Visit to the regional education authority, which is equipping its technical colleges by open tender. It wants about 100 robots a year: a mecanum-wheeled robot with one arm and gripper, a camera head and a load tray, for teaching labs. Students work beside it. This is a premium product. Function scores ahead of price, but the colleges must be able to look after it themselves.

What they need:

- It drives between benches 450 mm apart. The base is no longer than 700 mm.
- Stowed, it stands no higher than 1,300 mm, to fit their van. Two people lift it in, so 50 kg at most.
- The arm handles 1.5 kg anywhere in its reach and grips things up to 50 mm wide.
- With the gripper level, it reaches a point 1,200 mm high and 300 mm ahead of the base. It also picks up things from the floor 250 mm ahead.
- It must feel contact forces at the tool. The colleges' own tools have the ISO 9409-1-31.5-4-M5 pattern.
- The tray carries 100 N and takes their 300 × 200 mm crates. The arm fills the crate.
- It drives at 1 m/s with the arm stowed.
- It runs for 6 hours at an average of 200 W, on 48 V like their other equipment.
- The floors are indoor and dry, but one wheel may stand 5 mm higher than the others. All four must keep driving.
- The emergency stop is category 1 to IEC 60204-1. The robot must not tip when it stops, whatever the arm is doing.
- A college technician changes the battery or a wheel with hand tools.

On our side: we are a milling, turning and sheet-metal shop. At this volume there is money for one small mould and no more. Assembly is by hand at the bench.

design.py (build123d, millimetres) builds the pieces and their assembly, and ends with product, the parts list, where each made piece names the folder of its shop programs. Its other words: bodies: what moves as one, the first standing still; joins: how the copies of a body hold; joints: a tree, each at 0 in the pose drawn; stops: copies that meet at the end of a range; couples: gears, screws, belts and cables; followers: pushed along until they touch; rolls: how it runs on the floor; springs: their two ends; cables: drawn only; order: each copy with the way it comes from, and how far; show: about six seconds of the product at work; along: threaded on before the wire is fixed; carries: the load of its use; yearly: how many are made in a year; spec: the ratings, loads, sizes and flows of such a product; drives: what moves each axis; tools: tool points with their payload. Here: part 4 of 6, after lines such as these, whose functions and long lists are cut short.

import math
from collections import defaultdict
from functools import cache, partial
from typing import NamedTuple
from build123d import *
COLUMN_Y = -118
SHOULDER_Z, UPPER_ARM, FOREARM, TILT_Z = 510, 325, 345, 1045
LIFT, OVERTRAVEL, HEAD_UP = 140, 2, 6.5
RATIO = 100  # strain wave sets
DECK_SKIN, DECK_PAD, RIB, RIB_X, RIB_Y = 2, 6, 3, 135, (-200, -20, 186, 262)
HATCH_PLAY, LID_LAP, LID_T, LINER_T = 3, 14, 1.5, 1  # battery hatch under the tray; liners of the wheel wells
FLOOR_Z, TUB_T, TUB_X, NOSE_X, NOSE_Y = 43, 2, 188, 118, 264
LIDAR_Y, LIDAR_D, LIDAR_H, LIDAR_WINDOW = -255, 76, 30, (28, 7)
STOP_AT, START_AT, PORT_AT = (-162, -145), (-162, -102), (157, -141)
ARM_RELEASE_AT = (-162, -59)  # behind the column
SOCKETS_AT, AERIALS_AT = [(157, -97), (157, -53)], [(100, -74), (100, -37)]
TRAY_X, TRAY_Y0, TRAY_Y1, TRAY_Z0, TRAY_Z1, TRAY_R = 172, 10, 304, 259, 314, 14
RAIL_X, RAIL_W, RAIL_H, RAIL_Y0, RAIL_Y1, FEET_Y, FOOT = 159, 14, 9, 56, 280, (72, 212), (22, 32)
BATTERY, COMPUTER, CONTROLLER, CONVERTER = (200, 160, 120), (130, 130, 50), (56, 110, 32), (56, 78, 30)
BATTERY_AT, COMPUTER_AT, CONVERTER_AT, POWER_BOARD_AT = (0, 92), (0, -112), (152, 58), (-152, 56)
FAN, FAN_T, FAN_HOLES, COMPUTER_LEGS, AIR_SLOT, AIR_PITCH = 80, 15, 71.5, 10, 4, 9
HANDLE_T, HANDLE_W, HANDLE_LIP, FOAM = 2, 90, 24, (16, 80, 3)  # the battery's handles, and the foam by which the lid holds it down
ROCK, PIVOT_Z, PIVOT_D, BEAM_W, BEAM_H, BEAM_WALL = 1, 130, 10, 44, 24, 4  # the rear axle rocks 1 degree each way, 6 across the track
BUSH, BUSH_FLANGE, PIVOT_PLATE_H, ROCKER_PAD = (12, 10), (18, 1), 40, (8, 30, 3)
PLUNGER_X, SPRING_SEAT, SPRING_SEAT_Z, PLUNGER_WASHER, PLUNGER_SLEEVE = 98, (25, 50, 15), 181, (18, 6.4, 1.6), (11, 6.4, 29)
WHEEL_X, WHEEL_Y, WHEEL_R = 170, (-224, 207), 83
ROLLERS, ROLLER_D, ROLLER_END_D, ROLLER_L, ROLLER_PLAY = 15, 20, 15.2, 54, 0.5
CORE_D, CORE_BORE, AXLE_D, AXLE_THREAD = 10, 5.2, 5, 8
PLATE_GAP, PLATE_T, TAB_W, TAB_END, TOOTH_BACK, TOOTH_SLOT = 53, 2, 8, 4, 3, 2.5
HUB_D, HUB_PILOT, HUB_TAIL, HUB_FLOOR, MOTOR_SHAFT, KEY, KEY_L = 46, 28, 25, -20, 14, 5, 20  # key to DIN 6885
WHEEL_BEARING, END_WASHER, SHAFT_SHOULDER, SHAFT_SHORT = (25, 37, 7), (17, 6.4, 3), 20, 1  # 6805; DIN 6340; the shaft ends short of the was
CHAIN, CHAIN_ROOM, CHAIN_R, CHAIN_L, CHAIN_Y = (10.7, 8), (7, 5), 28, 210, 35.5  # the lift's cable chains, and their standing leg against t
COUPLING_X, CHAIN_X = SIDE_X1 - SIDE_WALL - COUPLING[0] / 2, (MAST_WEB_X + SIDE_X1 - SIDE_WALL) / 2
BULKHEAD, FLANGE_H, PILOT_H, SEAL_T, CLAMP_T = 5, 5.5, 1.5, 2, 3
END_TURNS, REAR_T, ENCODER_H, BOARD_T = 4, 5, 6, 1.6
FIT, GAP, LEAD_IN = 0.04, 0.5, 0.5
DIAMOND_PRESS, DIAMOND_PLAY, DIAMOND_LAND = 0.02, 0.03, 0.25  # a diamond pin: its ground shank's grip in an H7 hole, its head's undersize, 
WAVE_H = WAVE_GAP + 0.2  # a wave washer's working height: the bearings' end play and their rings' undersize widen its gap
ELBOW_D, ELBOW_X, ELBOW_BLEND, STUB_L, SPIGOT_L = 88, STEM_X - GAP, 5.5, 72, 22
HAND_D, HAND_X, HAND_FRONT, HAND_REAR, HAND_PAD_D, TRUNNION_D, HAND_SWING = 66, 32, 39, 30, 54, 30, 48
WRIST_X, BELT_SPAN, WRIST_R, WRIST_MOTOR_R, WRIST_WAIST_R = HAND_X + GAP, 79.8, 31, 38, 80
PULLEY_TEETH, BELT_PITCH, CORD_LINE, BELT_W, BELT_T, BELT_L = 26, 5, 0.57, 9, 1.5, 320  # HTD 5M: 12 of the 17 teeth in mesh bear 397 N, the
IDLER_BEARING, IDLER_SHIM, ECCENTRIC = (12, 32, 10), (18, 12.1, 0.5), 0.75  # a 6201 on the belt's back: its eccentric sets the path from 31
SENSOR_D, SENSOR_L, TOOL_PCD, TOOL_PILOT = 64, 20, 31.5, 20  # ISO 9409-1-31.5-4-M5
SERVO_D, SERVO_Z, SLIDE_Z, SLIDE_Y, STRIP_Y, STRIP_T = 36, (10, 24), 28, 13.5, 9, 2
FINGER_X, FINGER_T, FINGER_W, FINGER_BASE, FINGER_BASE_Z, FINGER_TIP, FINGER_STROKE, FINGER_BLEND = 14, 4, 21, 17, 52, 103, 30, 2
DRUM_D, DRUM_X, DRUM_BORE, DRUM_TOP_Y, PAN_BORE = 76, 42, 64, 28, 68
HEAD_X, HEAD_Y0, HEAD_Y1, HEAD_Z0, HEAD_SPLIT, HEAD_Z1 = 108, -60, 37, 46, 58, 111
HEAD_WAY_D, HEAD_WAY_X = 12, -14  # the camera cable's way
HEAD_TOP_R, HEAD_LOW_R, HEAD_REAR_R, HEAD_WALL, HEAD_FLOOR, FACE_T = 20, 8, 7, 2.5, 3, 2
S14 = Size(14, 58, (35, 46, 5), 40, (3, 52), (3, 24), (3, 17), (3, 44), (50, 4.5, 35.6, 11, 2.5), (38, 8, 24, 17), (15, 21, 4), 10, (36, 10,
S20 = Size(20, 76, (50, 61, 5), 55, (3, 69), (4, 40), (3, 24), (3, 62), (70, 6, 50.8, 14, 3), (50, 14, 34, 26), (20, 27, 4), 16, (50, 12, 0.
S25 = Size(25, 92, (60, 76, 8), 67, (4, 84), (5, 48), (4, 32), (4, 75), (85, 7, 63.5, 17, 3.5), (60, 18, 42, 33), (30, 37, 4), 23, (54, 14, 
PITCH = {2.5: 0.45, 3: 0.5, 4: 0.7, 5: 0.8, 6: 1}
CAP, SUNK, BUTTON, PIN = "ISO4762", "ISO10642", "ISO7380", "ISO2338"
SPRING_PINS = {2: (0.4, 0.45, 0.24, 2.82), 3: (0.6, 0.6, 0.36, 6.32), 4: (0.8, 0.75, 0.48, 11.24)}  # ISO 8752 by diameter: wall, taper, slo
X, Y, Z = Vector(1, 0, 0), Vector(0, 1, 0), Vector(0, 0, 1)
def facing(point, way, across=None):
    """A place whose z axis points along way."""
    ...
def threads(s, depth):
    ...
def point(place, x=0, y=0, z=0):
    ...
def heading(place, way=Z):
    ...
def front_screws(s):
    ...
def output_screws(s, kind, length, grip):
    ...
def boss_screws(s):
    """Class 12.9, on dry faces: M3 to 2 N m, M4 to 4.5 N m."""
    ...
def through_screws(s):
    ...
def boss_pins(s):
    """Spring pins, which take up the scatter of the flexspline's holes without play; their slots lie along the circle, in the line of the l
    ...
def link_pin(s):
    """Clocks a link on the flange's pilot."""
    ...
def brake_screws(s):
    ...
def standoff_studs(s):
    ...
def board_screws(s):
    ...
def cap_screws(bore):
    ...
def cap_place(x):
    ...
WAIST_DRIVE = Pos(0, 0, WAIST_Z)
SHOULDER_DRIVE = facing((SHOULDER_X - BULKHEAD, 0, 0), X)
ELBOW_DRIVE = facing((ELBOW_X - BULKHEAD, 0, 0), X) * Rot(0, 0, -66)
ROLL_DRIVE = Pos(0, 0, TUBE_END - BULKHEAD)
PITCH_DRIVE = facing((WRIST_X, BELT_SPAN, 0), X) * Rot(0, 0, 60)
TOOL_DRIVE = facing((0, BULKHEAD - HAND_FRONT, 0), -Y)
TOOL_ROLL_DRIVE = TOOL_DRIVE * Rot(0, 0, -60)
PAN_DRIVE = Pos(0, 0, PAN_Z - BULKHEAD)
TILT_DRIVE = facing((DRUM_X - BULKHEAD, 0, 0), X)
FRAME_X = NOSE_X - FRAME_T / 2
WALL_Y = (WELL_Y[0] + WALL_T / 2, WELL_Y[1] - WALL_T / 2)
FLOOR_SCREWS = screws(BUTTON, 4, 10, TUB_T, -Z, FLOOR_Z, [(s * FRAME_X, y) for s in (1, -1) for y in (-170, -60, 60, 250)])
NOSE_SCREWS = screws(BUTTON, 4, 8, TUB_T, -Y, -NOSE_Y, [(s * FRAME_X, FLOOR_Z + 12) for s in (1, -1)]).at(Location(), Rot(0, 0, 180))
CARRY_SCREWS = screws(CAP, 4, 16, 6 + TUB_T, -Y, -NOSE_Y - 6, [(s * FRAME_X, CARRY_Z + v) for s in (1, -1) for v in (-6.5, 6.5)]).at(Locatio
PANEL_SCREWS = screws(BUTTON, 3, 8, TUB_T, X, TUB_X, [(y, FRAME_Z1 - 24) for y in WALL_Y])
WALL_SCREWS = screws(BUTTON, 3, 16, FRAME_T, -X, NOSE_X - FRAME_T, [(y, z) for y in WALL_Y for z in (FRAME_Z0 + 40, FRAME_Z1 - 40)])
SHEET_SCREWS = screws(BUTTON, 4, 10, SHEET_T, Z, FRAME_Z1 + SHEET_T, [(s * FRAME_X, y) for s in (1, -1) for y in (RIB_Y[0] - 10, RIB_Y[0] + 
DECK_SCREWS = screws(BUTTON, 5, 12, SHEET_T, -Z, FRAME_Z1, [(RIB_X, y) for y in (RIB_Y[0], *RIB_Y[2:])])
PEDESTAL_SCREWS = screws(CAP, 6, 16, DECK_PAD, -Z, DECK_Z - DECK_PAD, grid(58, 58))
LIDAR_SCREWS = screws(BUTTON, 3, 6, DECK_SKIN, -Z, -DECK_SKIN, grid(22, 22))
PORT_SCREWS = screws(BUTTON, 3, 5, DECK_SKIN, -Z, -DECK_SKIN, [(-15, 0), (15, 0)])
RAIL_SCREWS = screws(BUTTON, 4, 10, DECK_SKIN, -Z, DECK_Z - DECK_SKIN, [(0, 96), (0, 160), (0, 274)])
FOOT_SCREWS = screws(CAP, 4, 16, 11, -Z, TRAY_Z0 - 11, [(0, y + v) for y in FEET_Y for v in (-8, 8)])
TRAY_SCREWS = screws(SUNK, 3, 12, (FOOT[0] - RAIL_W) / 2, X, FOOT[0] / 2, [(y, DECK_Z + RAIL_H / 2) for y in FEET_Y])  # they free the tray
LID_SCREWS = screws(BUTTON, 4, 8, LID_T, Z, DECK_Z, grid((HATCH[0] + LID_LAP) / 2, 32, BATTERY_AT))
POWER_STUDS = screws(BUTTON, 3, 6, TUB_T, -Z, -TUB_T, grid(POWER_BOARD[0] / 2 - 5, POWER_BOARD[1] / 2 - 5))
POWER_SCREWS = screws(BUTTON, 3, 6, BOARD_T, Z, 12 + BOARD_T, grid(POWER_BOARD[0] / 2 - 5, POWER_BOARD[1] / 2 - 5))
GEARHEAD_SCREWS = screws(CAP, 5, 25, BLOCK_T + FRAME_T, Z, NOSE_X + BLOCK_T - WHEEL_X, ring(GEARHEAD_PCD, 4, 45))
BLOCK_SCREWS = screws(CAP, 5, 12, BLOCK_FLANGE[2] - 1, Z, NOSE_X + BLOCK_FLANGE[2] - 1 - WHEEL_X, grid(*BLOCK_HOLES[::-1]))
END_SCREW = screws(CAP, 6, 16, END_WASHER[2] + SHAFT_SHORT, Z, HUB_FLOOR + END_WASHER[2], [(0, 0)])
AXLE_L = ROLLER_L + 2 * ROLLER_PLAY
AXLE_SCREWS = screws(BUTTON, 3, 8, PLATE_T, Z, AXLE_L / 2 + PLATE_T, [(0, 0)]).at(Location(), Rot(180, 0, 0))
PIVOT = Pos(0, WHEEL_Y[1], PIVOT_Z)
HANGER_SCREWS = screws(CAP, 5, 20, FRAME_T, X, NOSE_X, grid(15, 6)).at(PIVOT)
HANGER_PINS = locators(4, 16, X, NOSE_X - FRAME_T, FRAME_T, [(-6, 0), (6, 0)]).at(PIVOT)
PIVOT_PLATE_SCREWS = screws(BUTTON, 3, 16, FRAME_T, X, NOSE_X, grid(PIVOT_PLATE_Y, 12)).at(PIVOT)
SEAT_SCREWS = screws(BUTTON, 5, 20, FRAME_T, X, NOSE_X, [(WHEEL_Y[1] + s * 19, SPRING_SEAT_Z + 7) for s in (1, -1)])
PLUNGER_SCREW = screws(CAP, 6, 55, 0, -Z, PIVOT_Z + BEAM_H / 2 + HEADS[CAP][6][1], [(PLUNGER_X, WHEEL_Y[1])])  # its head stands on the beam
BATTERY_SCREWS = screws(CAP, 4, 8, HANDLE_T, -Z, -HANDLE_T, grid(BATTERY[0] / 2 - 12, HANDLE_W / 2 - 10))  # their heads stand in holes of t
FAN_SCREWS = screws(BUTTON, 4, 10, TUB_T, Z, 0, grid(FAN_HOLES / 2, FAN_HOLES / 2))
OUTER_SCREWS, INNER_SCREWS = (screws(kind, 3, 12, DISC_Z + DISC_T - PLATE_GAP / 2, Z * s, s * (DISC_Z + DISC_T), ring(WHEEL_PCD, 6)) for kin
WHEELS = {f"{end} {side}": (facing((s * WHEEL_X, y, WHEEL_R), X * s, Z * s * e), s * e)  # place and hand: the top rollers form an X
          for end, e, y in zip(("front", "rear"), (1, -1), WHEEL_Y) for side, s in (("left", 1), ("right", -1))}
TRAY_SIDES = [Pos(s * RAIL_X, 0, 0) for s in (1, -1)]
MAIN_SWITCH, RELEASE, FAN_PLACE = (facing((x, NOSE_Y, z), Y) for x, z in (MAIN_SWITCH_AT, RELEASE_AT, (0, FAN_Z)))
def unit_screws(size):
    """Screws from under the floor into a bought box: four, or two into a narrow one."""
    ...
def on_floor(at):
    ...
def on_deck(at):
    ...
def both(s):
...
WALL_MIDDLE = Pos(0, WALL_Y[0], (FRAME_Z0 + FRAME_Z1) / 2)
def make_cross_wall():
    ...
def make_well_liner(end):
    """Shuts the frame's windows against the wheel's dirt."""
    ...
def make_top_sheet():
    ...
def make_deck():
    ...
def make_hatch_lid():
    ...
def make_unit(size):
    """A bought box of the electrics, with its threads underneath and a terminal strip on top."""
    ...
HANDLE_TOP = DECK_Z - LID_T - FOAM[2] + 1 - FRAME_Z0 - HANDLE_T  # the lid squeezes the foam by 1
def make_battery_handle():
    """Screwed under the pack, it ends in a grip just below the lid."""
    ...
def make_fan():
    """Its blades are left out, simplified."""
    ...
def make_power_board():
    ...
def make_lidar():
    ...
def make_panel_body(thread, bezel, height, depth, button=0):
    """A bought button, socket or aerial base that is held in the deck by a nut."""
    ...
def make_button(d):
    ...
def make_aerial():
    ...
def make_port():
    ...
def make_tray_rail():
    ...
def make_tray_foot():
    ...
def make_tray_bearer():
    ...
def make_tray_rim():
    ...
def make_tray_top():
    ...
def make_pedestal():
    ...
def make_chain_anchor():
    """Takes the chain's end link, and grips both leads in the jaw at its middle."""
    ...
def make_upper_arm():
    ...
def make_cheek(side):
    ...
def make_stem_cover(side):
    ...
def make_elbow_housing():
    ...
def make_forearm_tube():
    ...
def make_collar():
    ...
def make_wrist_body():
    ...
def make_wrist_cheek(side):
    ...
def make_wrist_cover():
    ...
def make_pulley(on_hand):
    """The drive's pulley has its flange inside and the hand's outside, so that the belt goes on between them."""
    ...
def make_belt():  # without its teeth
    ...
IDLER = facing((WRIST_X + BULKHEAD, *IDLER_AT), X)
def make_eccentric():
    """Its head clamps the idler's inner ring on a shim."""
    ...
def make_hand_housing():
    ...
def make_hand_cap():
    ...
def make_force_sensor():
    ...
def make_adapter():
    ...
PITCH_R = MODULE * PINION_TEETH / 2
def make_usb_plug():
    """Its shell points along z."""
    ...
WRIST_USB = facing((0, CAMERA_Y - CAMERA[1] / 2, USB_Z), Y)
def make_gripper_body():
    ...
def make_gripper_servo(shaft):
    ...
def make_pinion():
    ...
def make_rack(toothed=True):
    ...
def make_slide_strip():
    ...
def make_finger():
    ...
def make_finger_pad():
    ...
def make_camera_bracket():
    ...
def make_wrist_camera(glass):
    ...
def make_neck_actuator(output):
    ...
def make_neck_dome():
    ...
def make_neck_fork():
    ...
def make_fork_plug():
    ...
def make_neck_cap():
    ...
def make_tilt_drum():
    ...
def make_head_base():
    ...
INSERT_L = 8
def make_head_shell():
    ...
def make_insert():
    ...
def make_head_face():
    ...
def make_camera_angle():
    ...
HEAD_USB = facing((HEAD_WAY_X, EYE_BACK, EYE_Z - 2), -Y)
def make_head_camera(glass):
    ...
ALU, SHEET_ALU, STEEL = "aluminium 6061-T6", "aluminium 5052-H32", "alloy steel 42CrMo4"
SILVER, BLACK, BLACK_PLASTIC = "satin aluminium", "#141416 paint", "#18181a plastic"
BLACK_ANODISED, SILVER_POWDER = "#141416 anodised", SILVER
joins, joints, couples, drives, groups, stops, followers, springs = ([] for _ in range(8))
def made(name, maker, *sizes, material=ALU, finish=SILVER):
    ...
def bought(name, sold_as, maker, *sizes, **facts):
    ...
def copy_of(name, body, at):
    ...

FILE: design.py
class Bench:
    """A group that is put together aside, step by step. Places and ways are given in its own frame."""

    def __init__(self, name, body, frame=Location()):
        self.name, self.body, self.frame, self.steps = name, body, frame, []

    def step(self, copies, way, travel):
        self.steps.append({"put": copies, "from": heading(self.frame, way), "travel": travel} if self.steps else {"put": copies})

    def put(self, name, way=Z, travel=40, at=Location(), body=None):
        copies = [copy_of(name, body or self.body, self.frame * place) for place in (at if isinstance(at, list) else [at])]
        self.step(copies, way, travel)
        return copies if isinstance(at, list) else copies[0]

    def unit(self, parts, way=Z, travel=40, at=Location()):
        """The fixed and moving parts of something bought, each with its body."""
        copies = [copy_of(name, body, self.frame * at) for name, body in parts]
        self.step(copies, way, travel)
        return copies

    def take(self, other, way=Z, travel=100):
        groups.append({"group": other.name, "steps": other.steps})
        self.step(["@" + other.name], way, travel)

    def screw(self, s, body=None, travel=None):
        title = {CAP: "Cap screw", SUNK: "Countersunk screw", BUTTON: "Button screw"}[s.kind]
        size = f"M{s.d:g}x{s.length:g}"
        name = bought(f"{title} {size}", f"{s.kind} {size}", make_screw, s.kind, s.d, s.length, finish="stainless steel" if s.kind == BUTTON and s[:3] != ARCH_SCREWS[:3] else "blackened steel")
        ways = defaultdict(list)
        for seat in s.seats:
            ways[tuple(heading(seat))].append(seat)
        return [copy for way, seats in ways.items() for copy in self.put(name, Vector(way), travel or s.length + 2, seats, body)]

    def pin(self, s, holder, body=None, tight=DIAMOND_PRESS):
        """Drives locating pins into their holder: the diamond pin with its lands square to the line to the round dowel or the pilot."""
        size = f"{s.d:g}x{s.length:g}"
        sold_as = f"diamond dowel pin {s.d:g} x {s.length:g}, hardened and ground, shank {s.d + tight:g}{'' if tight else ' m6'}, head {s.d - DIAMOND_PLAY:g} x {s.grip:g}"
        diamond = bought(f"Diamond pin {size}", sold_as, make_diamond_pin, s.d, s.length, s.grip, tight, grams=round(s.d * s.d * s.length / 200, 1), material="steel", finish="bright steel")
        for way in dict.fromkeys(tuple(heading(seat)) for seat in s.seats):
            first, *others = [seat * Pos(0, 0, -s.length) for seat in s.seats if tuple(heading(seat)) == way]
            for seat in others:
                joins.append([self.put(bought(f"Dowel {size}", f"{PIN} {size}", make_dowel, s.d, s.length), Vector(way), s.length + 2, seat, body), holder, "press"])
                first = facing(first.position, Vector(way), seat.position - first.position)
            joins.append([self.put(diamond, Vector(way), s.length + 2, first, body), holder, "press"])

    def bearing(self, number, size, housing, shaft, inner_body, way, at):
        """A ball bearing, pressed on its shaft and, unless it floats, into its housing."""
        sold_as = f"BEARING {number}" if number > 6800 else f"thin ball bearing {number}, {size[0]} x {size[1]} x {size[2]}, sealed"
        grams = round(math.pi / 4 * (size[1] ** 2 - size[0] ** 2) * size[2] * 0.0028, 1)
        rings = [bought(f"Bearing {number} {ring} ring", sold_as, make_ball_bearing, size, ring == "outer", material="bearing steel", finish="bright steel", grams=grams) for ring in ("outer", "inner")]
        outer, inner = self.unit(zip(rings, (self.body, inner_body)), way, 30, at)
        joins.extend([ring_copy, seat, "press"] for ring_copy, seat in ((outer, housing), (inner, shaft)) if seat)


def grommet(bench, holder, d, length, at, body=None):
    """Lines a hole that cables pass; without its lips."""
    name = bought(f"Grommet {d:g}x{length:g}", f"cable grommet {d:g} x {length:g}", make_grommet, d, length, grams=0.2, material="rubber", finish="black rubber")
    joins.append([bench.put(name, Vector(heading(at)), length + 2, at, body), holder, "press"])


def hinge(name, on, moves, frame, way, travel=None):
    joints.append({"name": name, "type": "hinge", "on": on, "moves": moves, "at": point(frame), "axis": heading(frame, way), **({"range": travel} if travel else {})})


def drive(joint, by, rated, peak, speed, brake=True):
    drives.append({"joint": joint, "by": by, "rated": rated, "peak": peak, "speed": speed, "brake": brake})


def standoff(d, height, stud):
    lengths = [{"male": False, "d": d, "pitch": PITCH[d], "from": [0, 0, height], "to": [0, 0, height - 2 * d if stud else 0]}]
    lengths += [{"male": True, "d": d, "pitch": PITCH[d], "from": [0, 0, 0], "to": [0, 0, -stud]}] if stud else []
    return bought(f"Standoff M{d}x{height}", f"hexagon standoff M{d} x {height}", make_standoff, d, height, stud, material="brass", finish="nickel", grams=round(d * d * height / 54, 1), threads=lengths)


def spring_pin(s):
    sold_as = f"slotted spring pin ISO 8752 {s.d} x {s.length}, heavy duty, {SPRING_PINS[s.d][3]} kN"
    return bought(f"Spring pin {s.d}x{s.length}", sold_as, make_spring_pin, s.d, s.length, grams=round(s.d * s.d * s.length / 275, 2), material="spring steel", finish="oiled spring steel")


def lip_seal(name, seat, shaft):
    return bought(name, f"rotary lip seal {shaft} x {seat} x {SEAL_T}", make_seal, seat, shaft, grams=round(seat / 70, 1), material="rubber NBR", finish="black rubber")

def cartridge(bench, housing, s, at, joint, output, turns, speed, driven=None, peak=None):
    """Builds a joint cartridge and screws it into its housing. output: the body that its flange is on; turns: of the rotor for one of the joint."""
    n, case, rotor, frame = s.n, bench.body, f"{joint} rotor", bench.frame * at
    part = lambda name, maker, **facts: made(f"{name} {n}", maker, s, **facts)
    reducer = f"strain wave reducer, short cup component set {n}, {RATIO} to 1, {s.torque[0]} N m"
    motor = f"frameless torque motor {s.motor[0]} x {s.motor[1]}, 48 V, {s.torque[2]} N m"
    roller = "crossed roller bearing {} x {} x {}, sealed".format(*s.bearing)
    brake = f"spring-applied brake {s.brake[0]} x {s.brake[1]}, {s.brake[2]:g} N m, 48 V 3 W, bore {s.rotor_bearing[0]}"
    grams = {14: (30, 12, 18, 15, 45, 12, 48), 20: (70, 25, 35, 17, 125, 40, 110), 25: (125, 45, 70, 55, 215, 70, 125)}[n]
    steel = dict(material="bearing steel", finish="bright steel")
    unit, drive_end, shaft, rear, board = (Bench(f"{joint} {name}", body, frame) for name, body in (("cartridge", case), ("motor", case), ("shaft", case), ("rear plate", case), ("board", case)))

    gear_case = unit.put(part("Gear case", make_gear_case))
    rings = unit.unit([(bought(f"Output bearing {n} {ring} ring", roller, make_crossed_roller, s, ring == "outer", grams=grams[3], **steel), body) for ring, body in (("outer", case), ("inner", output))], Z, 20)
    flange = unit.put(part("Output flange", make_output_flange, material="aluminium 7075-T6"), -Z, body=output)
    unit.put(part("Clamp ring", make_clamp_ring, material="aluminium 7075-T6"), Z, 10, body=output)
    unit.pin(link_pin(s), flange, output)
    cup = unit.put(bought(f"Flexspline {n}", reducer, make_flexspline, s, grams=grams[1], **steel), -Z, body=output)
    pegs = boss_pins(s)
    joins.extend([peg, holder, "press"] for peg in unit.put(spring_pin(pegs), -Z, pegs.length + 2, pegs.seats, output) for holder in (flange, cup))
    unit.screw(boss_screws(s), output)
    unit.put(bought(f"Circular spline {n}", reducer, make_circular_spline, s, grams=grams[0], material="cast iron", finish="grey steel"), -Z)

    hollow = shaft.put(part("Rotor shaft", make_rotor_shaft, material=STEEL, finish="blackened steel"), body=rotor)
    magnets = shaft.put(bought(f"Motor rotor {n}", motor, make_rotor, s, grams=grams[5], material="steel ring with neodymium magnets", finish="nickel"), -Z, 60, body=rotor)
    number = {15: 6702, 20: 6704, 30: 6706}[s.rotor_bearing[0]]
    shaft.bearing(number, s.rotor_bearing, None, hollow, rotor, Z, Pos(0, 0, s.motor_z - 6))
    motor_case = drive_end.put(part("Motor case", make_motor_case))
    stator = drive_end.put(bought(f"Motor stator {n}", motor, make_stator, s, grams=grams[4], material="laminated steel and copper", finish="copper"), -Z)
    washer = "wave washer for bearing seat {}, {} thick, {} waves, free height {}, {} N at {:g}".format(s.rotor_bearing[1], *s.washer, WAVE_H)
    drive_end.put(bought(f"Wave washer {n}", washer, make_wave_washer, s, grams=round(s.washer[0] * s.rotor_bearing[1] * 0.03, 1),
                         material="spring steel", finish="blackened steel", flexible=True), -Z, 50, Pos(0, 0, s.motor_z - 2.1))
    drive_end.take(shaft, -Z, 60)
    wave = drive_end.put(bought(f"Wave generator {n}", reducer, make_wave_generator, s, grams=grams[2], **steel), Z, 20, body=rotor)
    plate = rear.put(part("Rear plate", make_rear_plate))
    grommet(rear, plate, 4.2, REAR_T + 1, Pos(0, 4 - s.motor[0] / 2, s.rear_z - REAR_T))
    rear.bearing(number, s.rotor_bearing, plate, hollow, rotor, -Z, Pos(0, 0, s.rear_z - REAR_T))
    drive_end.take(rear, -Z, 30)  # pressed on by the inner ring, with the shaft's nose on an anvil in the empty seal seat
    inner_seal = drive_end.put(lip_seal(f"Tube seal {n}", s.rotor_bearing[0], s.tube), Z, 10, Pos(0, 0, s.motor_z + s.spline[1] - SEAL_T), rotor)
    unit.take(drive_end, -Z, 30)
    unit.screw(through_screws(s))
    _, lining = unit.unit([(bought(f"Brake {n}", brake, make_brake, s, grams=grams[6], material="steel", finish="blackened steel"), case),
                           (bought(f"Brake disc {n}", brake, make_brake_disc, s, grams=8, material="steel", finish="grey steel"), rotor)], -Z, 25)
    unit.screw(brake_screws(s))
    encoder = f"magnetic encoder, two absolute rings and reader, size {n}, 3.3 V"
    fast = unit.put(bought(f"Motor encoder ring {n}", encoder, make_encoder_ring, s, False, grams=round(n / 6, 1), material="steel and magnetic rubber", finish="blackened steel"), -Z, 10, body=rotor)
    tube = unit.put(part("Cable tube", make_cable_tube), Z, 110, body=output)
    slow = unit.put(bought(f"Output encoder ring {n}", encoder, make_encoder_ring, s, True, grams=round(n / 10, 1), material="steel and magnetic rubber", finish="blackened steel"), -Z, 15, body=output)
    unit.put(standoff(3, s.brake[1] + ENCODER_H, 4.5), -Z, 10, standoff_studs(s).seats)
    card = board.put(made("Small drive board" if s is S14 else "Large drive board", make_drive_board, s.board, material="FR4", finish="green"), at=Pos(0, 0, s.board_z) * Rot(180, 0, 0))
    reader = board.put(bought(f"Encoder reader {n}", encoder, make_encoder_reader, s, grams=2, material="plastic", finish=BLACK_PLASTIC), Z, 10)
    unit.take(board, -Z, 20)
    unit.screw(board_screws(s))

    inward = Vector(heading(at, -Z))
    seal = bench.put(lip_seal(f"Lip seal {n}", s.bearing[1] - 2, s.flange), inward, 120, at * Pos(0, 0, GAP))
    bench.take(unit, inward, 130)
    bench.screw(front_screws(s).at(at))
    joins.extend([[rings[0], gear_case, "press"], [rings[1], flange, "press"], [stator, motor_case, "glue"], [magnets, hollow, "glue"], [wave, hollow, "press"], [lining, hollow, "glue"],
                  [fast, hollow, "glue"], [tube, flange, "glue"], [slow, tube, "glue"], [reader, card, "solder"], [seal, housing, "press"], [inner_seal, wave, "press"]])
    hinge(rotor, case, rotor, frame, Z)
    couples.append({"follows": rotor, "drive": joint, "ratio": turns, "between": [wave, cup], "unit": True})
    drive(driven or joint, [stator, magnets], s.torque[0], peak or s.torque[1], speed)


def actuator(bench, at, joint, output):
    """Screws a bought neck actuator into its housing."""
    sold_as = "hollow servo actuator 58 x 40, 48 V 30 W, 50 to 1, 3 N m, absolute encoder, CAN driver"
    case = bought("Neck actuator", sold_as, make_neck_actuator, False, grams=230, material="aluminium", finish=BLACK, threads=threads(front_screws(S14), 8))
    flange = bought("Neck actuator output", sold_as, make_neck_actuator, True, grams=50, material="steel", finish="bright steel", threads=threads(output_screws(S14, CAP, 0, 0), 9))
    parts = bench.unit([(case, bench.body), (flange, output)], Vector(heading(at, -Z)), 90, at)
    drive(joint, parts, 3, 8, 90, False)
    bench.screw(front_screws(S14).at(at))
    return parts[1]


def plug_in(bench, camera, at):
    plug = bought("Camera plug", "USB-C plug head with a keyed socket for a 6 x 3 lead plug", make_usb_plug, grams=1.5, material="plastic", finish=BLACK_PLASTIC)
    joins.append([bench.put(plug, Vector(heading(at, -Z)), 20, at), camera, "press"])


def close_drum(bench, name, outside, bore, number, size, at, body):
    """Presses the idler bearing on a drum's cap, and screws that on once the cables behind it are laid and plugged in. The outer ring's seat, H7, slides over it by hand."""
    lid = Bench(name.lower(), bench.body, bench.frame * at)
    lid.bearing(number, size, None, lid.put(made(name, make_idler_cap, outside, bore, size[2]), body=body), body, Z, Pos(0, 0, GAP))
    bench.take(lid, -X, 15)
    bench.screw(cap_screws(bore).at(at), body)


COLUMN = Pos(0, COLUMN_Y, 0)
SHOULDER = COLUMN * Pos(0, 0, SHOULDER_Z)
ELBOW = SHOULDER * Pos(0, 0, UPPER_ARM)
WRIST = ELBOW * Pos(0, -FOREARM, 0)
TOOL = WRIST * TOOL_DRIVE * Pos(0, 0, FLANGE_H + SENSOR_L)
NECK = COLUMN * Pos(0, 0, TILT_Z)
HEAD = NECK * Rot(-HEAD_UP, 0, 0)
SIDES = (("Left", 1), ("Right", -1))
TURN = Rot(0, 0, 180)

hinge("waist", "base", "column", COLUMN, Z, [-170, 170])
joints.append({"name": "lift", "type": "slide", "on": "column", "moves": "carriage", "at": point(SHOULDER), "axis": [0, 0, 1], "range": [-OVERTRAVEL, LIFT + OVERTRAVEL]})  # the controller stops at 0 and 140
hinge("shoulder", "carriage", "upper arm", SHOULDER, X, [-100, 100])
hinge("elbow", "upper arm", "forearm", ELBOW, X, [-200, 70])  # from straight, 110 back and 160 forward: the upper arm is bowed for folding
hinge("forearm roll", "forearm", "wrist", ELBOW * FOREARM_FRAME * ROLL_DRIVE, Z, [-170, 170])
hinge("wrist pitch", "wrist", "hand", WRIST, X, [-100, 100])
hinge("belt pulley", "wrist", "belt pulley", WRIST * PITCH_DRIVE, Z)
hinge("tool roll", "hand", "gripper", TOOL, Z, [-170, 170])
hinge("head pan", "carriage", "neck", NECK, Z, [-90, 90])
hinge("head tilt", "neck", "head", NECK, X, [HEAD_UP - 30, HEAD_UP + 60])


def mount_gearmotor(bench, name, block):
    """Screws a wheel's gearmotor and bearing block together: through a hanger at the rear, directly at the front."""
    at, body = WHEELS[name][0], f"{name} wheel"
    sold_as = "planetary gear motor 62, brushless 48 V 120 W, 22 to 1, 7 N m, 500 N along the shaft, encoder, spring-applied brake that slips at 1.6 N m at the output"
    outward = Vector(heading(at))
    motor = bench.unit([(bought("Wheel gearmotor", sold_as, make_gearmotor, grams=1100, material="steel and aluminium", finish=BLACK, threads=threads(GEARHEAD_SCREWS, 10)), bench.body),
                        (bought("Wheel gearmotor shaft", sold_as, make_gearmotor_shaft, grams=90, material="steel", finish="bright steel", threads=threads(END_SCREW, 16)), body)], -outward, 60, at)
    bench.put(bought("Key", f"parallel key DIN 6885 A {KEY} x {KEY} x {KEY_L}", make_key, material="steel", finish="bright steel", grams=4), Vector(heading(at, X)), 10, at, body)
    bench.put(block, outward, 50, at)
    bench.screw(GEARHEAD_SCREWS.at(at))
    joints.insert(0, {"name": body, "type": "hinge", "on": bench.body, "moves": body, "at": point(at), "axis": [1, 0, 0]})
    drive(body, motor, 7, 7, 810)  # the wheel controllers cap the motor's peak of 18, to spare the wheel's bearings
    return build_wheel(name)


def build_wheel(name):
    at, hand = WHEELS[name]
    body, title = f"{name} wheel", "Right hand" if hand > 0 else "Left hand"
    wheel, tyres = Bench(body, body, at), []
    plate = made(f"{title} wheel plate", make_wheel_plate, hand, material="structural steel S355", finish=BLACK)
    axle = bought("Roller axle", f"round spacer {AXLE_D} x {AXLE_L:g}, M3 at both ends, ground", make_roller_axle, grams=7.5, material="stainless steel", finish="stainless steel", threads=threads(AXLE_SCREWS, AXLE_THREAD))
    hub = wheel.put(made("Wheel hub", make_wheel_hub))
    wheel.put(plate, Z, 30, Pos(0, 0, PLATE_GAP / 2))
    wheel.put(plate, -Z, 50, Rot(180, 0, 0) * Pos(0, 0, PLATE_GAP / 2))
    for k, place in enumerate(roller_places(hand), 1):
        roller = f"{name} roller {k}"
        mould = Bench(roller, roller, at * place)
        core = mould.put(made("Roller core", make_roller_core, material="PA6", finish=BLACK_PLASTIC))
        tyre = mould.put(made("Roller", make_roller, material="TPU", finish="#a9abad plastic"), Z, ROLLER_L + 2)
        mould.put(axle, Z, AXLE_L + 2, body=body)
        wheel.take(mould, Vector(heading(place, X)), 30)
        wheel.screw(AXLE_SCREWS.at(place))
        joins.append([tyre, core, "overmould"])
        hinge(roller, body, roller, at * place, Z)
        tyres.append(tyre)
    for way, turn in ((Z, Location()), (-Z, Rot(180, 0, 0))):
        wheel.put(made("Guard ring", make_guard_ring, material=SHEET_ALU, finish=BLACK), way, 40, turn)
    wheel.put(made("Inner disc", make_inner_disc, material=SHEET_ALU), -Z, 40)
    wheel.screw(INNER_SCREWS)
    (bore, outside, width), inboard = WHEEL_BEARING, (-Z, 30)
    bearing = bought("Bearing 6805", "BEARING 6805", make_ring, outside, bore, width)  # pressed on the hub by its inner ring; drawn in one piece
    joins.append([wheel.put(bearing, *inboard, Pos(0, 0, NOSE_Z - width)), hub, "press"])
    wheel.put(made("Bearing spacer", make_bearing_spacer), *inboard)
    joins.append([wheel.put(bearing, *inboard, Pos(0, 0, TAIL_Z)), hub, "press"])
    return wheel, [body, *tyres]


def fit_wheel(robot, wheel):
    """The wheel slides in with its bearings. The screw in the shaft's end clamps its hub on the shaft's shoulder; the outer disc covers it."""
    robot.take(wheel, Vector(heading(wheel.frame)), 90)
    outside = Bench("fitting", wheel.body, wheel.frame)
    outside.steps = robot.steps
    outside.put(bought("End washer", "hardened washer DIN 6340 M6", make_ring, *END_WASHER, grams=4.5, material="steel", finish="blackened steel"), Z, 55, Pos(0, 0, HUB_FLOOR))
    outside.screw(END_SCREW, travel=70)
    outside.put(made("Outer disc", make_outer_disc, material=SHEET_ALU), Z, 10)
    outside.screw(OUTER_SCREWS)


def build_rear_axle():
    axle, wheels = Bench("rear axle", "rear axle"), []
    beam = axle.put(made("Axle beam", make_axle_beam), at=PIVOT)
    bush = bought("Pivot bush", f"flanged bush {PIVOT_D} x {BUSH[0]} x {BUSH[1] + BUSH_FLANGE[1]}, sintered bronze", make_bush, grams=4, material="bronze", finish="bronze")
    for title, side in SIDES:
        joins.append([axle.put(bush, Y * side, 15, PIVOT * facing((0, side * BEAM_W / 2, 0), Y * side)), beam, "press"])
        axle.pin(sided(HANGER_PINS, side), beam)
        hanger = Bench(f"{title} hanger", "rear axle")
        hanger.put(made("Hanger", make_hanger), at=Pos((side - 1) * FRAME_X, 0, 0))
        wheels.append(mount_gearmotor(hanger, f"rear {title.lower()}", made("Bearing block", make_bearing_block)))
        axle.take(hanger, X * side, 120)
        axle.screw(sided(HANGER_SCREWS, side))
    pin = axle.put(made("Pivot pin", make_pivot_pin, material="steel C45", finish="blackened steel"), Y, 60, PIVOT * facing((0, 0, 0), Y), "base")
    for side, turn in ((1, Location()), (-1, TURN)):
        joins.append([pin, axle.put(made("Pivot plate", make_pivot_plate), Y * side, 20, PIVOT * turn, "base"), "press"])
    return axle, wheels


def build_plunger(title, side):
    """A sprung screw in its seat. The nut is its lower stop and the sleeve its upper one."""
    body, (x, y) = f"{title.lower()} plunger", (side * PLUNGER_X, WHEEL_Y[1])
    plunger, level = Bench(body, body), lambda z: Pos(x, y, z)
    screw, = plunger.screw(sided(PLUNGER_SCREW, side))
    plunger.put(bought("Plunger washer", "large washer ISO 7093 M6", make_ring, *PLUNGER_WASHER, grams=2.8, material="steel", finish="zinc steel"), Z, 60, level(SPRING_Z - PLUNGER_WASHER[2]))
    guide = plunger.put(bought("Plunger sleeve", "round spacer {:g} x {:g} x {:g}".format(*PLUNGER_SLEEVE), make_ring, *PLUNGER_SLEEVE, grams=2, material="PA6", finish=BLACK_PLASTIC), Z, 60, level(SPRING_Z))
    spring = plunger.put(made("Rocker spring", make_rocker_spring, material="spring steel", finish="zinc steel"), Z, 60, level(SPRING_Z), "base")
    seat = plunger.put(made("Spring seat", make_spring_seat), Z, 30, Pos(0, y) * Rot(0, 0, 90 - 90 * side) * Pos(0, -y), "base")
    nut = plunger.put(bought("Lock nut M6", "ISO7040 M6", make_lock_nut), Z, 10, level(SPRING_SEAT_Z + SPRING_SEAT[2]))
    stroke = round(SPRING_L - PLUNGER_SLEEVE[2], 1)
    joints.append({"name": body, "type": "slide", "on": "base", "moves": body, "at": [x, y, SPRING_SEAT_Z], "axis": [0, 0, 1], "range": [0, stroke]})
    stops.extend([{"joint": body, "at": 0, "between": [nut, seat]}, {"joint": body, "at": stroke, "between": [guide, seat]}])
    followers.append({"joint": body, "between": [screw, "Axle beam-1"], "toward": -1})
    springs.append({"copy": spring, "from": [body, [x, y, SPRING_Z]], "to": ["base", [x, y, SPRING_SEAT_Z]]})
    return plunger


def panel_thread(d, male, depth):
    return [{"male": male, "d": d, "pitch": 1 if d > 6 else 0.75, "from": [0, 0, 0], "to": [0, 0, -depth]}]


def panel_nut(d):
    return bought(f"Panel nut M{d}", f"panel nut M{d}, fine", make_panel_nut, d, grams=d / 5, material="brass", finish="nickel", threads=panel_thread(d, False, 3))


RELEASE_SOLD_AS = "push button 16, 60 V 3 A, hold to run"


def push_button(bench, name, sold_as, at, d, bezel, cap, colour, way=Z):
    bench.unit([(bought(f"{name} switch", sold_as, make_panel_body, d, bezel, 2.5, 30, cap, grams=25, material="stainless steel", finish="stainless steel", threads=panel_thread(d, True, 10)), "base"),
                (bought(f"{name} button", sold_as, make_button, cap, grams=2, material="plastic", finish=f"{colour} plastic"), "base")], way, at=at)


def build_chassis(robot):
    robot.put(made("Tub", make_tub, material=SHEET_ALU, finish=SILVER_POWDER))
    (axle, wheels), frame = build_rear_axle(), Bench("frame", "base")
    frame.take(axle)
    for title, side in SIDES:
        wall = Bench(f"{title} frame", "base")
        plate = wall.put(made("Frame side", make_frame_side), at=Pos((side - 1) * FRAME_X, 0, 0))
        wall.put(made("Cross wall", make_cross_wall), X * side, 10, [Pos(0, y - WALL_Y[0], 0) * WALL_MIDDLE * Rot(180 * k, 90 - 90 * side, 0) * WALL_MIDDLE.inverse() for k, y in enumerate(WALL_Y)])
        wall.screw(sided(WALL_SCREWS, side))
        wall.take(build_plunger(title, side), -X * side, 30)
        wall.screw(sided(SEAT_SCREWS, side))
        rubber = bought("Rocker pad", "self-adhesive rubber pad {} x {} x {}".format(*ROCKER_PAD), make_block, *ROCKER_PAD, grams=0.8, material="rubber", finish="black rubber")
        joins.append([wall.put(rubber, -Z, 110, Pos(side * FRAME_X, WHEEL_Y[1], ROCKER_STOP)), plate, "glue"])
        for k, end in enumerate(("Front", "Rear")):
            liner = wall.put(made(f"{end} well liner", make_well_liner, k, material="ABS", finish=BLACK_PLASTIC), X * side, 45, Pos(side * (NOSE_X + LINER_T / 2) - LINER_T / 2, 0, 0))
            joins.append([liner, plate, "glue"])  # double-sided tape
        frame.take(wall, X * side, 120)
        frame.screw(sided(PIVOT_PLATE_SCREWS, side))
    joints.insert(0, {"name": "rear axle", "type": "hinge", "on": "base", "moves": "rear axle", "at": point(PIVOT), "axis": [0, 1, 0], "range": [-ROCK, ROCK], "holds_by": "load"})
    robot.take(frame, Z, 160)
    for s in (FLOOR_SCREWS, NOSE_SCREWS, both(PANEL_SCREWS)):
        robot.screw(s)
    sold_as = {"Computer": ("embedded computer with GPU, IMU, terminated CAN, stop input, Wi-Fi and its own cooler, 12 V 60 W", 900), "Converter": ("DC converter 48 V to 12 V, 100 W", 220),
               "Contactor": ("DC contactor 60 V 50 A with mirror contact, coil 48 V with 0.5 s on-delay", 190), "Main fuse": ("fuse holder with fuse 58 V 40 A", 60),
               "Safety relay": ("safety relay 48 V, two channels, monitored start, two instant contacts and two that open after 1 s, 6 A", 240),
               "Brake resistor": ("resistor in an aluminium case, 8 ohm, 50 W, 500 W for 1 s, with thermal switch 100 C and thermal fuse 180 C", 50),
               "Wheel controller": ("dual brushless motor controller 48 V 2 x 10 A, CAN, quick-stop and safe-torque-off inputs, brake outputs with their own supply", 240)}
    for name, size, at in UNITS:
        box = bought(name, sold_as[name][0], make_unit, size, grams=sold_as[name][1], material="aluminium", finish=BLACK, threads=threads(unit_screws(size), 8))
        if size == COMPUTER:  # with the battery out, it slides back and lifts through the hatch
            raised = Bench("computer", "base", on_floor(at))
            raised.put(box, at=Pos(0, 0, COMPUTER_LEGS))
            raised.put(standoff(4, COMPUTER_LEGS, 6), -Z, 10, [facing((*point(seat)[:2], COMPUTER_LEGS), -Z) for seat in unit_screws(size).seats])
            robot.take(raised, Z, 160)
        else:
            robot.put(box, Z, 160, on_floor(at))
        robot.screw(unit_screws(size).at(on_floor(at)))
    robot.put(bought("Fan", f"fan {FAN} x {FAN_T}, 12 V 2 W, 12 l/s", make_fan, grams=55, material="plastic", finish=BLACK_PLASTIC, threads=threads(FAN_SCREWS, FAN_T)), Z, 150, FAN_PLACE)
    robot.screw(FAN_SCREWS.at(FAN_PLACE))
    robot.put(bought("Main switch", "battery isolator switch 22, 60 V 50 A, with key", make_panel_body, 22, 30, 6, 30, grams=50, material="plastic", finish=BLACK_PLASTIC, threads=panel_thread(22, True, 10)), Y, 35, MAIN_SWITCH)
    push_button(robot, "Release", RELEASE_SOLD_AS, RELEASE, 16, 21, 15, "#e5b01c", Y)
    for d, place in ((22, MAIN_SWITCH), (16, RELEASE)):
        robot.put(panel_nut(d), -Y, 32, place * Pos(0, 0, -TUB_T))
    handle = made("Carrying handle", make_carrying_handle, finish=BLACK_ANODISED)
    for way, turn in ((-Y, Location()), (Y, TURN)):
        robot.put(handle, way, 20, turn)
    robot.screw(CARRY_SCREWS, travel=52)
    at = on_floor(POWER_BOARD_AT)
    robot.put(standoff(3, 12, 0), Z, 160, [at * Pos(*point(seat)[:2]) for seat in POWER_SCREWS.seats])
    robot.screw(POWER_STUDS.at(at))
    robot.put(made("Power board", make_power_board, material="FR4", finish="green"), Z, 150, at * Pos(0, 0, 12))
    robot.screw(POWER_SCREWS.at(at))
    robot.put(made("Top sheet", make_top_sheet, material=SHEET_ALU, finish=SILVER_POWDER), Z, 20)
    robot.screw(SHEET_SCREWS)
    robot.take(build_deck(), Z, 60)
    for _, side in SIDES:  # from the wheel wells, with a long bit
        copies = robot.screw(sided(DECK_SCREWS, side))
        robot.steps[-1] = {"put": copies, "path": [[0, 0, -45], [90 * side, 0, 0]]}
    for title, side in SIDES:  # from outside, as in service
        name = f"front {title.lower()}"
        unit = Bench(f"{name} drive", "base")
        wheels.append(mount_gearmotor(unit, name, made("Front bearing block", make_front_block)))
        robot.take(unit, X * side, 210)
        robot.screw(BLOCK_SCREWS.at(WHEELS[name][0]))
    for wheel, _ in wheels:
        fit_wheel(robot, wheel)
    return [tyres for _, tyres in wheels]

def build_deck():
    deck, pedestal = Bench("deck", "base"), Bench("pedestal", "base", COLUMN)
    deck.put(made("Deck", make_deck))
    cartridge(pedestal, pedestal.put(made("Pedestal", make_pedestal)), S25, WAIST_DRIVE, "waist", "column", -RATIO, 90)
    deck.take(pedestal, Z, 70)
    deck.screw(PEDESTAL_SCREWS.at(COLUMN))
    plastic = dict(material="plastic", finish=BLACK_PLASTIC)
    deck.put(bought("Lidar", "laser scanner 76 x 30, 360 degrees, 12 V 3 W", make_lidar, grams=190, threads=threads(LIDAR_SCREWS, 6), **plastic), at=on_deck((0, LIDAR_Y)))
    deck.screw(LIDAR_SCREWS.at(on_deck((0, LIDAR_Y))))
    deck.put(bought("Service port", "panel socket, two USB, with cap", make_port, grams=20, threads=threads(PORT_SCREWS, 3.5), **plastic), at=on_deck(PORT_AT))
    deck.screw(PORT_SCREWS.at(on_deck(PORT_AT)))
    push_button(deck, "Stop", "latching stop push button 22, two break contacts, 60 V 1 A", on_deck(STOP_AT), 22, 27, 21, "#c01c2c")
    push_button(deck, "Start", "push button 16, 60 V 1 A", on_deck(START_AT), 16, 21, 15, "#7fb069")
    push_button(deck, "Release", RELEASE_SOLD_AS, on_deck(ARM_RELEASE_AT), 16, 21, 15, "#e5b01c")
    fittings = [(22, STOP_AT), (16, START_AT), (16, ARM_RELEASE_AT)]
    for name, sold_as, at in zip(("Network socket", "Charging socket"), ("panel socket RJ45, 22, with cap", "panel charging socket 22, 60 V 10 A, with two break contacts that the plug opens, with cap"), SOCKETS_AT):
        deck.put(bought(name, sold_as, make_panel_body, 22, 31, 5, 26, grams=22, threads=panel_thread(22, True, 10), **plastic), at=on_deck(at))
        fittings.append((22, at))
    deck.put(bought("Aerial", "Wi-Fi rod aerial 45, panel mount", make_aerial, grams=6, material="brass", finish="chrome", threads=panel_thread(6, True, 10)), at=[on_deck(at) for at in AERIALS_AT])
    for d, at in fittings + [(6, at) for at in AERIALS_AT]:
        deck.put(panel_nut(d), -Z, 40, on_deck(at) * Pos(0, 0, -DECK_SKIN))
    deck.put(made("Tray rail", make_tray_rail, finish=BLACK_ANODISED), Z, 10, TRAY_SIDES)
    deck.screw(RAIL_SCREWS.at(*TRAY_SIDES))
    return deck


def build_battery(robot):
    """Lowers the pack through the hatch by its handles. With it out, a hand reaches the power board's fuses through the frame's window."""
    pack = Bench("battery", "base", BATTERY_PLACE)
    pack.put(bought("Battery", "lithium-ion battery pack 48 V 25 Ah, in a metal case with blind inserts, with keyed plug, protection board, thermistor and a charging port of its own behind a fuse and a diode", make_unit, BATTERY,
                    grams=6300, material="aluminium", finish="#24477a paint", threads=threads(BATTERY_SCREWS, 8)))
    foam = bought("Foam strip", "self-adhesive foam strip {} x {} x {}".format(*FOAM), make_block, *FOAM, grams=0.6, material="EPDM foam", finish="black rubber")
    for side, turn in ((1, Location()), (-1, TURN)):
        handle = pack.put(made("Battery handle", make_battery_handle, material=SHEET_ALU), X * side, 30, turn)
        joins.append([pack.put(foam, Z, 10, turn * Pos((BATTERY[0] - HANDLE_LIP) / 2, 0, HANDLE_TOP)), handle, "glue"])
    pack.screw(BATTERY_SCREWS)
    robot.take(pack, Z, 200)


def build_tray(robot):
    """Shuts the battery hatch and sets the tray over it; four screws at the sides free the tray again."""
    tray = Bench("tray", "base")
    robot.put(made("Hatch lid", make_hatch_lid, material=SHEET_ALU), Z, 10)
    robot.screw(LID_SCREWS)
    middle = Pos(0, (TRAY_Y0 + TRAY_Y1) / 2, 0)
    top = tray.put(made("Tray top", make_tray_top, material=SHEET_ALU, finish=SILVER_POWDER), at=middle)
    rims = [tray.put(made("Tray rim", make_tray_rim, material=SHEET_ALU, finish=SILVER_POWDER), -Z, 20, middle * turn) for turn in (Location(), TURN)]
    bearers = tray.put(made("Tray bearer", make_tray_bearer, material=SHEET_ALU, finish=SILVER_POWDER), -Z, 20, TRAY_SIDES)
    joins.extend([[rims[0], rims[1], "weld"], *[[rim, other, "weld"] for rim, bearer in zip(rims, bearers) for other in (top, bearer)]])
    tray.put(made("Tray foot", make_tray_foot, finish=BLACK_ANODISED), -Z, 10, [Pos(s * RAIL_X, y, 0) * Rot(0, 0, 90 - 90 * s) * Pos(0, -FEET_Y[0], 0) for _, s in SIDES for y in FEET_Y])
    tray.screw(FOOT_SCREWS.at(*TRAY_SIDES))
    robot.take(tray, Z, 40)
    robot.screw(both(TRAY_SCREWS.at(TRAY_SIDES[0])))


def build_gripper(hand):
    gripper = Bench("gripper", "gripper", TOOL)
    gripper.put(made("Gripper body", make_gripper_body, finish=BLACK_ANODISED))
    sold_as = "flat servo actuator 36 x 14, 48 V 15 W, 1 N m, self-locking, encoder, CAN driver with terminator"
    servo = gripper.unit([(bought("Gripper servo", sold_as, make_gripper_servo, False, grams=60, material="aluminium", finish=BLACK, threads=threads(SERVO_SCREWS, 5)), "gripper"),
                          (bought("Gripper servo shaft", sold_as, make_gripper_servo, True, grams=3, material="steel", finish="bright steel"), "pinion")], -Z, 50)
    gripper.screw(SERVO_SCREWS)
    pinion = gripper.put(made("Pinion", make_pinion, material="steel C45", finish="blackened steel"), Z, 15, body="pinion")
    joins.append([pinion, servo[1], "glue"])
    per_degree = math.radians(PITCH_R)
    hinge("grip", "gripper", "pinion", TOOL, -Z, [-FINGER_X / per_degree, (FINGER_STROKE - FINGER_X) / per_degree])
    drive("grip", servo, 1, 1.5, 225)  # its self-locking gearing stands as the brake
    jaws = list(zip(("left finger", "right finger"), (Location(), TURN)))
    for body, turn in jaws:
        rack = gripper.put(made("Rack", make_rack, material="steel C45", finish="blackened steel"), Z, 25, turn, body)
        joints.append({"name": body, "type": "slide", "on": "gripper", "moves": body, "at": point(TOOL * turn, FINGER_X, PITCH_R, SLIDE_Z + 4), "axis": heading(TOOL * turn, X), "range": [-FINGER_X, FINGER_STROKE - FINGER_X]})
        couples.append({"follows": body, "drive": "grip", "ratio": per_degree, "between": [rack, pinion]})
    gripper.put(made("Slide strip", make_slide_strip, material="stainless steel 304", finish="stainless steel"), Z, 10)
    gripper.screw(STRIP_SCREWS)
    for body, turn in jaws:
        finger = gripper.put(made("Finger", make_finger, finish="#e2e2e0 paint"), Z, 10, turn, body)
        joins.append([gripper.put(made("Finger pad", make_finger_pad, material="silicone", finish="#e2e2e0 plastic"), Vector(heading(turn, -X)), 5, turn, body), finger, "glue"])
        gripper.screw(FINGER_SCREWS.at(turn), body)
    gripper.put(made("Camera bracket", make_camera_bracket, finish=BLACK_ANODISED), Y, 10)
    gripper.screw(BRACKET_SCREWS)
    sold_as = "depth camera 100 x 26 x 23, USB 5 V 2 W"
    eye = Bench("wrist camera", "gripper", TOOL)
    camera, _ = eye.unit([(bought("Wrist camera", sold_as, make_wrist_camera, False, grams=75, material="aluminium", finish=SILVER, threads=threads(CAMERA_SCREWS, 5)), "gripper"),
                          (bought("Wrist camera glass", sold_as, make_wrist_camera, True, grams=4, material="glass", finish=BLACK_PLASTIC), "gripper")])
    plug_in(eye, camera, WRIST_USB)
    gripper.take(eye, Y, 35)
    gripper.screw(CAMERA_SCREWS)

    flange = TOOL_DRIVE * Pos(0, 0, FLANGE_H + SENSOR_L)
    hand.put(bought("Force sensor", "six-axis force and torque sensor 64 x 20, 200 N, 8 N m, 48 V 1 W, CAN, tool face ISO 9409-1-31.5-4-M5 with dowel hole, turned 7.5 degrees", make_force_sensor, grams=190, material="aluminium", finish=BLACK,
                    threads=threads(ADAPTER_SCREWS.at(Pos(0, 0, FLANGE_H + SENSOR_L)), 9)), -Y, 10, TOOL_DRIVE, "gripper")
    hand.screw(SENSOR_SCREWS.at(TOOL_DRIVE), "gripper")
    grommet(hand, hand.put(made("Tool adapter", make_adapter), -Y, 10, flange, "gripper"), 10, 7.5, flange * Pos(0, 0, -2.5), "gripper")
    hand.screw(ADAPTER_SCREWS.at(flange), "gripper")
    hand.take(gripper, -Y, 20)
    hand.screw(GRIPPER_SCREWS.at(flange), "gripper")


def build_forearm():
    forearm, tube, hand = Bench("forearm", "forearm", ELBOW), Bench("forearm tube", "forearm", ELBOW * FOREARM_FRAME), Bench("hand", "hand", WRIST)
    housing = forearm.put(made("Elbow housing", make_elbow_housing))
    cartridge(forearm, housing, S20, ELBOW_DRIVE, "elbow", "upper arm", RATIO, 120)
    cartridge(tube, tube.put(made("Forearm tube", make_forearm_tube, finish=BLACK_ANODISED)), S14, ROLL_DRIVE, "forearm roll", "wrist", -RATIO, 180)
    forearm.take(tube, -Y, 30)
    forearm.screw(TIE_SCREWS.at(FOREARM_FRAME))
    pitch = Pos(0, -FOREARM, 0)
    forearm.put(made("Collar", make_collar), -Y, 10, FOREARM_FRAME, "wrist")
    knuckle = forearm.put(made("Wrist body", make_wrist_body), -Y, 30, pitch, "wrist")
    forearm.screw(COLLAR_SCREWS.at(FOREARM_FRAME), "wrist")
    forearm.pin(both(WRIST_PINS).at(pitch), knuckle, "wrist")

    tee = hand.put(made("Hand housing", make_hand_housing))
    hand.pin(link_pin(S14).at(TRUNNION), tee)
    cartridge(hand, tee, S14, TOOL_ROLL_DRIVE, "tool roll", "gripper", -RATIO, 180)
    joins.append([hand.put(made("Hand cap", make_hand_cap, material="PA12", finish="#b4b6ba paint"), Y, 15, facing((0, HAND_REAR, 0), Y)), tee, "glue"])  # a bead of silicone, which peels for service
    for title, side in SIDES[::-1]:
        cheek = Bench(f"{title} wrist cheek", "wrist", WRIST)
        plate = cheek.put(made(f"{title} wrist cheek", make_wrist_cheek, side))
        cheek.bearing(6706, (30, 37, 4), plate, tee, "hand", -X * side, facing((side * WRIST_X, 0, 0), X * side))
        if side > 0:
            cartridge(cheek, plate, S14, PITCH_DRIVE, "belt pulley", "belt pulley", -RATIO, 180, "wrist pitch", 8)  # the belt limits the peak
            forearm.take(hand, X, 90)
        forearm.take(cheek, X * side, 90)
        forearm.screw(sided(WRIST_SCREWS, side).at(pitch), "wrist")
    pulleys = [forearm.put(made("Pulley", make_pulley, False), X, 15, pitch * PITCH_DRIVE, "belt pulley")]
    forearm.screw(PULLEY_SCREWS.at(pitch * PITCH_DRIVE), "belt pulley")
    belt = forearm.put(bought("Belt", f"toothed belt HTD 5M with steel cords, {BELT_W} wide, {BELT_L} long", make_belt, grams=11, material="rubber", finish="black rubber"), X, 15, pitch, "wrist")
    pulleys.append(forearm.put(made("Hand pulley", make_pulley, True), X, 15, pitch * TRUNNION, "hand"))
    forearm.screw(PULLEY_SCREWS.at(pitch * TRUNNION), "hand")
    tensioner, on_shim = Bench("tensioner", "wrist", WRIST * IDLER), Pos(0, 0, IDLER_SHIM[2])
    eccentric = tensioner.put(made("Eccentric", make_eccentric, material="stainless steel 304", finish="stainless steel"))
    rings = [bought(name, "BEARING 6201", make_ball_bearing, IDLER_BEARING, outer, material="bearing steel", finish="bright steel", grams=grams) for name, outer, grams in (("Belt idler", True, 25), ("Belt idler inner ring", False, 12))]
    joins.append([tensioner.unit(zip(rings, ("belt idler", "wrist")), -Z, 15, on_shim)[1], eccentric, "press"])
    tensioner.put(bought("Idler shim", "shim DIN 988 12 x 18 x 0.5", make_ring, *IDLER_SHIM, grams=0.6, material="steel", finish="bright steel"), -Z, 5)
    hinge("belt idler", "wrist", "belt idler", WRIST * IDLER, Z)
    forearm.take(tensioner, X, 15)
    forearm.screw(IDLER_SCREW.at(pitch), "wrist")
    couples.insert(0, {"follows": "belt pulley", "drive": "wrist pitch", "between": pulleys, "belt": belt})
    for side, turn in ((1, Location()), (-1, Rot(0, 180, 0))):
        forearm.put(made("Wrist cover", make_wrist_cover, material="PA12", finish=BLACK), X * side, 20, pitch * turn, "wrist")
        forearm.screw(COVER_SCREWS.at(pitch * turn), "wrist")
    tool = Bench("tool", "gripper", WRIST)
    tool.steps = forearm.steps
    build_gripper(tool)
    return forearm


def build_arm():
    arm = Bench("arm", "upper arm", SHOULDER)
    stem = arm.put(made("Upper arm", make_upper_arm))
    cartridge(arm, stem, S25, SHOULDER_DRIVE, "shoulder", "carriage", RATIO, 90)
    forearm = build_forearm()
    arm.pin(sided(CHEEK_PINS, 1), stem)
    arm.put(made("Left cheek", make_cheek, 1), X, 10)
    arm.screw(sided(CHEEK_SCREWS, 1))
    arm.take(forearm, -X, 120)
    arm.screw(ELBOW_SCREWS)
    close_drum(arm, "Elbow cap", ELBOW_D, S20.case, 6704, (20, 27, 4), Pos(0, 0, UPPER_ARM) * cap_place(ELBOW_X), "forearm")
    arm.pin(sided(CHEEK_PINS, -1), stem)
    arm.put(made("Right cheek", make_cheek, -1), -X, 20)
    arm.screw(sided(CHEEK_SCREWS, -1))
    for title, side in SIDES:
        arm.put(made(f"{title} arm cover", make_stem_cover, side, material="ABS", finish=BLACK_PLASTIC), X * side, 10)
    arm.screw(both(STEM_COVER_SCREWS))
    return arm


def build_head(carriage, pan_output):
    drum, shell = Bench("tilt drum", "head", HEAD), Bench("head shell", "head", HEAD)
    neck, head = Bench("neck", "neck", NECK), Bench("head", "head", HEAD)
    neck.steps = head.steps = carriage.steps
    neck.pin(NECK_PINS.at(Pos(0, 0, -TILT_Z) * PAN_DRIVE), pan_output, tight=0)  # m6 like the round dowel, with retaining compound: a hard press would go through the actuator's bearing
    neck.put(made("Neck dome", make_neck_dome), Z, 10)
    neck.screw(DOME_SCREWS)
    neck.put(made("Neck fork", make_neck_fork), Z, 20)
    neck.screw(FORK_SCREWS)
    drum.put(made("Tilt drum", make_tilt_drum))
    tilt_output = actuator(drum, TILT_DRIVE, "head tilt", "neck")
    neck.take(drum, Z, 90)
    neck.pin(NECK_PINS.at(Rot(-HEAD_UP, 0, 0) * TILT_DRIVE), tilt_output, tight=0)
    neck.screw(TILT_SCREWS.at(Rot(-HEAD_UP, 0, 0)))
    close_drum(neck, "Tilt cap", DRUM_D, DRUM_BORE, 6704, (20, 27, 4), Rot(-HEAD_UP, 0, 0) * cap_place(DRUM_X), "head")
    neck.put(made("Fork plug", make_fork_plug), -X, 20, cap_place(DRUM_X + GAP))
    neck.screw(PLUG_SCREWS)
    for at in NECK_CAPS:
        neck.put(made("Neck cap", make_neck_cap, material="PA12", finish=BLACK), Vector(heading(at)), 10, at)
        neck.screw(NECK_CAP_SCREWS.at(at))

    floor = head.put(made("Head base", make_head_base), Z, 10)
    head.screw(HEAD_SCREWS)
    grommet(head, floor, HEAD_WAY_D, HEAD_FLOOR, Pos(HEAD_WAY_X, 0, HEAD_Z0))
    head.put(made("Camera angle", make_camera_angle), Z, 20)
    head.screw(ANGLE_SCREWS)
    sold_as = "depth camera 139 x 27 x 26, USB 5 V 3 W"
    camera, _ = head.unit([(bought("Head camera", sold_as, make_head_camera, False, grams=115, material="aluminium", finish="#e8e8e8 paint", threads=threads(EYE_SCREWS, 6)), "head"),
                           (bought("Head camera glass", sold_as, make_head_camera, True, grams=6, material="glass", finish="#3a3b3e plastic"), "head")], -Y, 30)
    head.screw(EYE_SCREWS)
    plug_in(head, camera, HEAD_USB)
    hood = shell.put(made("Head shell", make_head_shell, material="PA12", finish=BLACK))
    sockets = [facing((*point(seat)[:2], HEAD_SPLIT), -Z) for seat in SHELL_SCREWS.seats]
    joins.extend([insert, hood, "press"] for insert in shell.put(bought("Insert", f"INSERT M3x{INSERT_L}", make_insert), -Z, 12, sockets))
    head.take(shell, Z, 60)
    head.screw(SHELL_SCREWS)
    joins.append([head.put(made("Head face", make_head_face, material="acrylic", finish="#3a3b3e plastic"), -Y, 10), hood, "glue"])


def hang_chain(wall, side):
    """Screws a cable chain, with its leads laid in and clamped, to a side plate by its fixed anchor."""
    sold_as = "cable chain {} x {} inside, radius {}, {} long, with two end brackets that clamp the leads".format(*CHAIN_ROOM, CHAIN_R, CHAIN_L)
    anchor = bought("Chain anchor", sold_as, make_chain_anchor, grams=2.5, material="PA6-GF30", finish=BLACK_PLASTIC)
    ends = [copy_of(anchor, body, COLUMN * Pos((side - 1) * CHAIN_X, 0) * at * Rot(0, 90 - 90 * side, 0)) for at, body in zip(ANCHORS, ("column", "carriage"))]
    wall.step(ends, -X * side, 25)
    wall.screw(sided(ANCHOR_SCREWS.at(ANCHORS[0]), side))
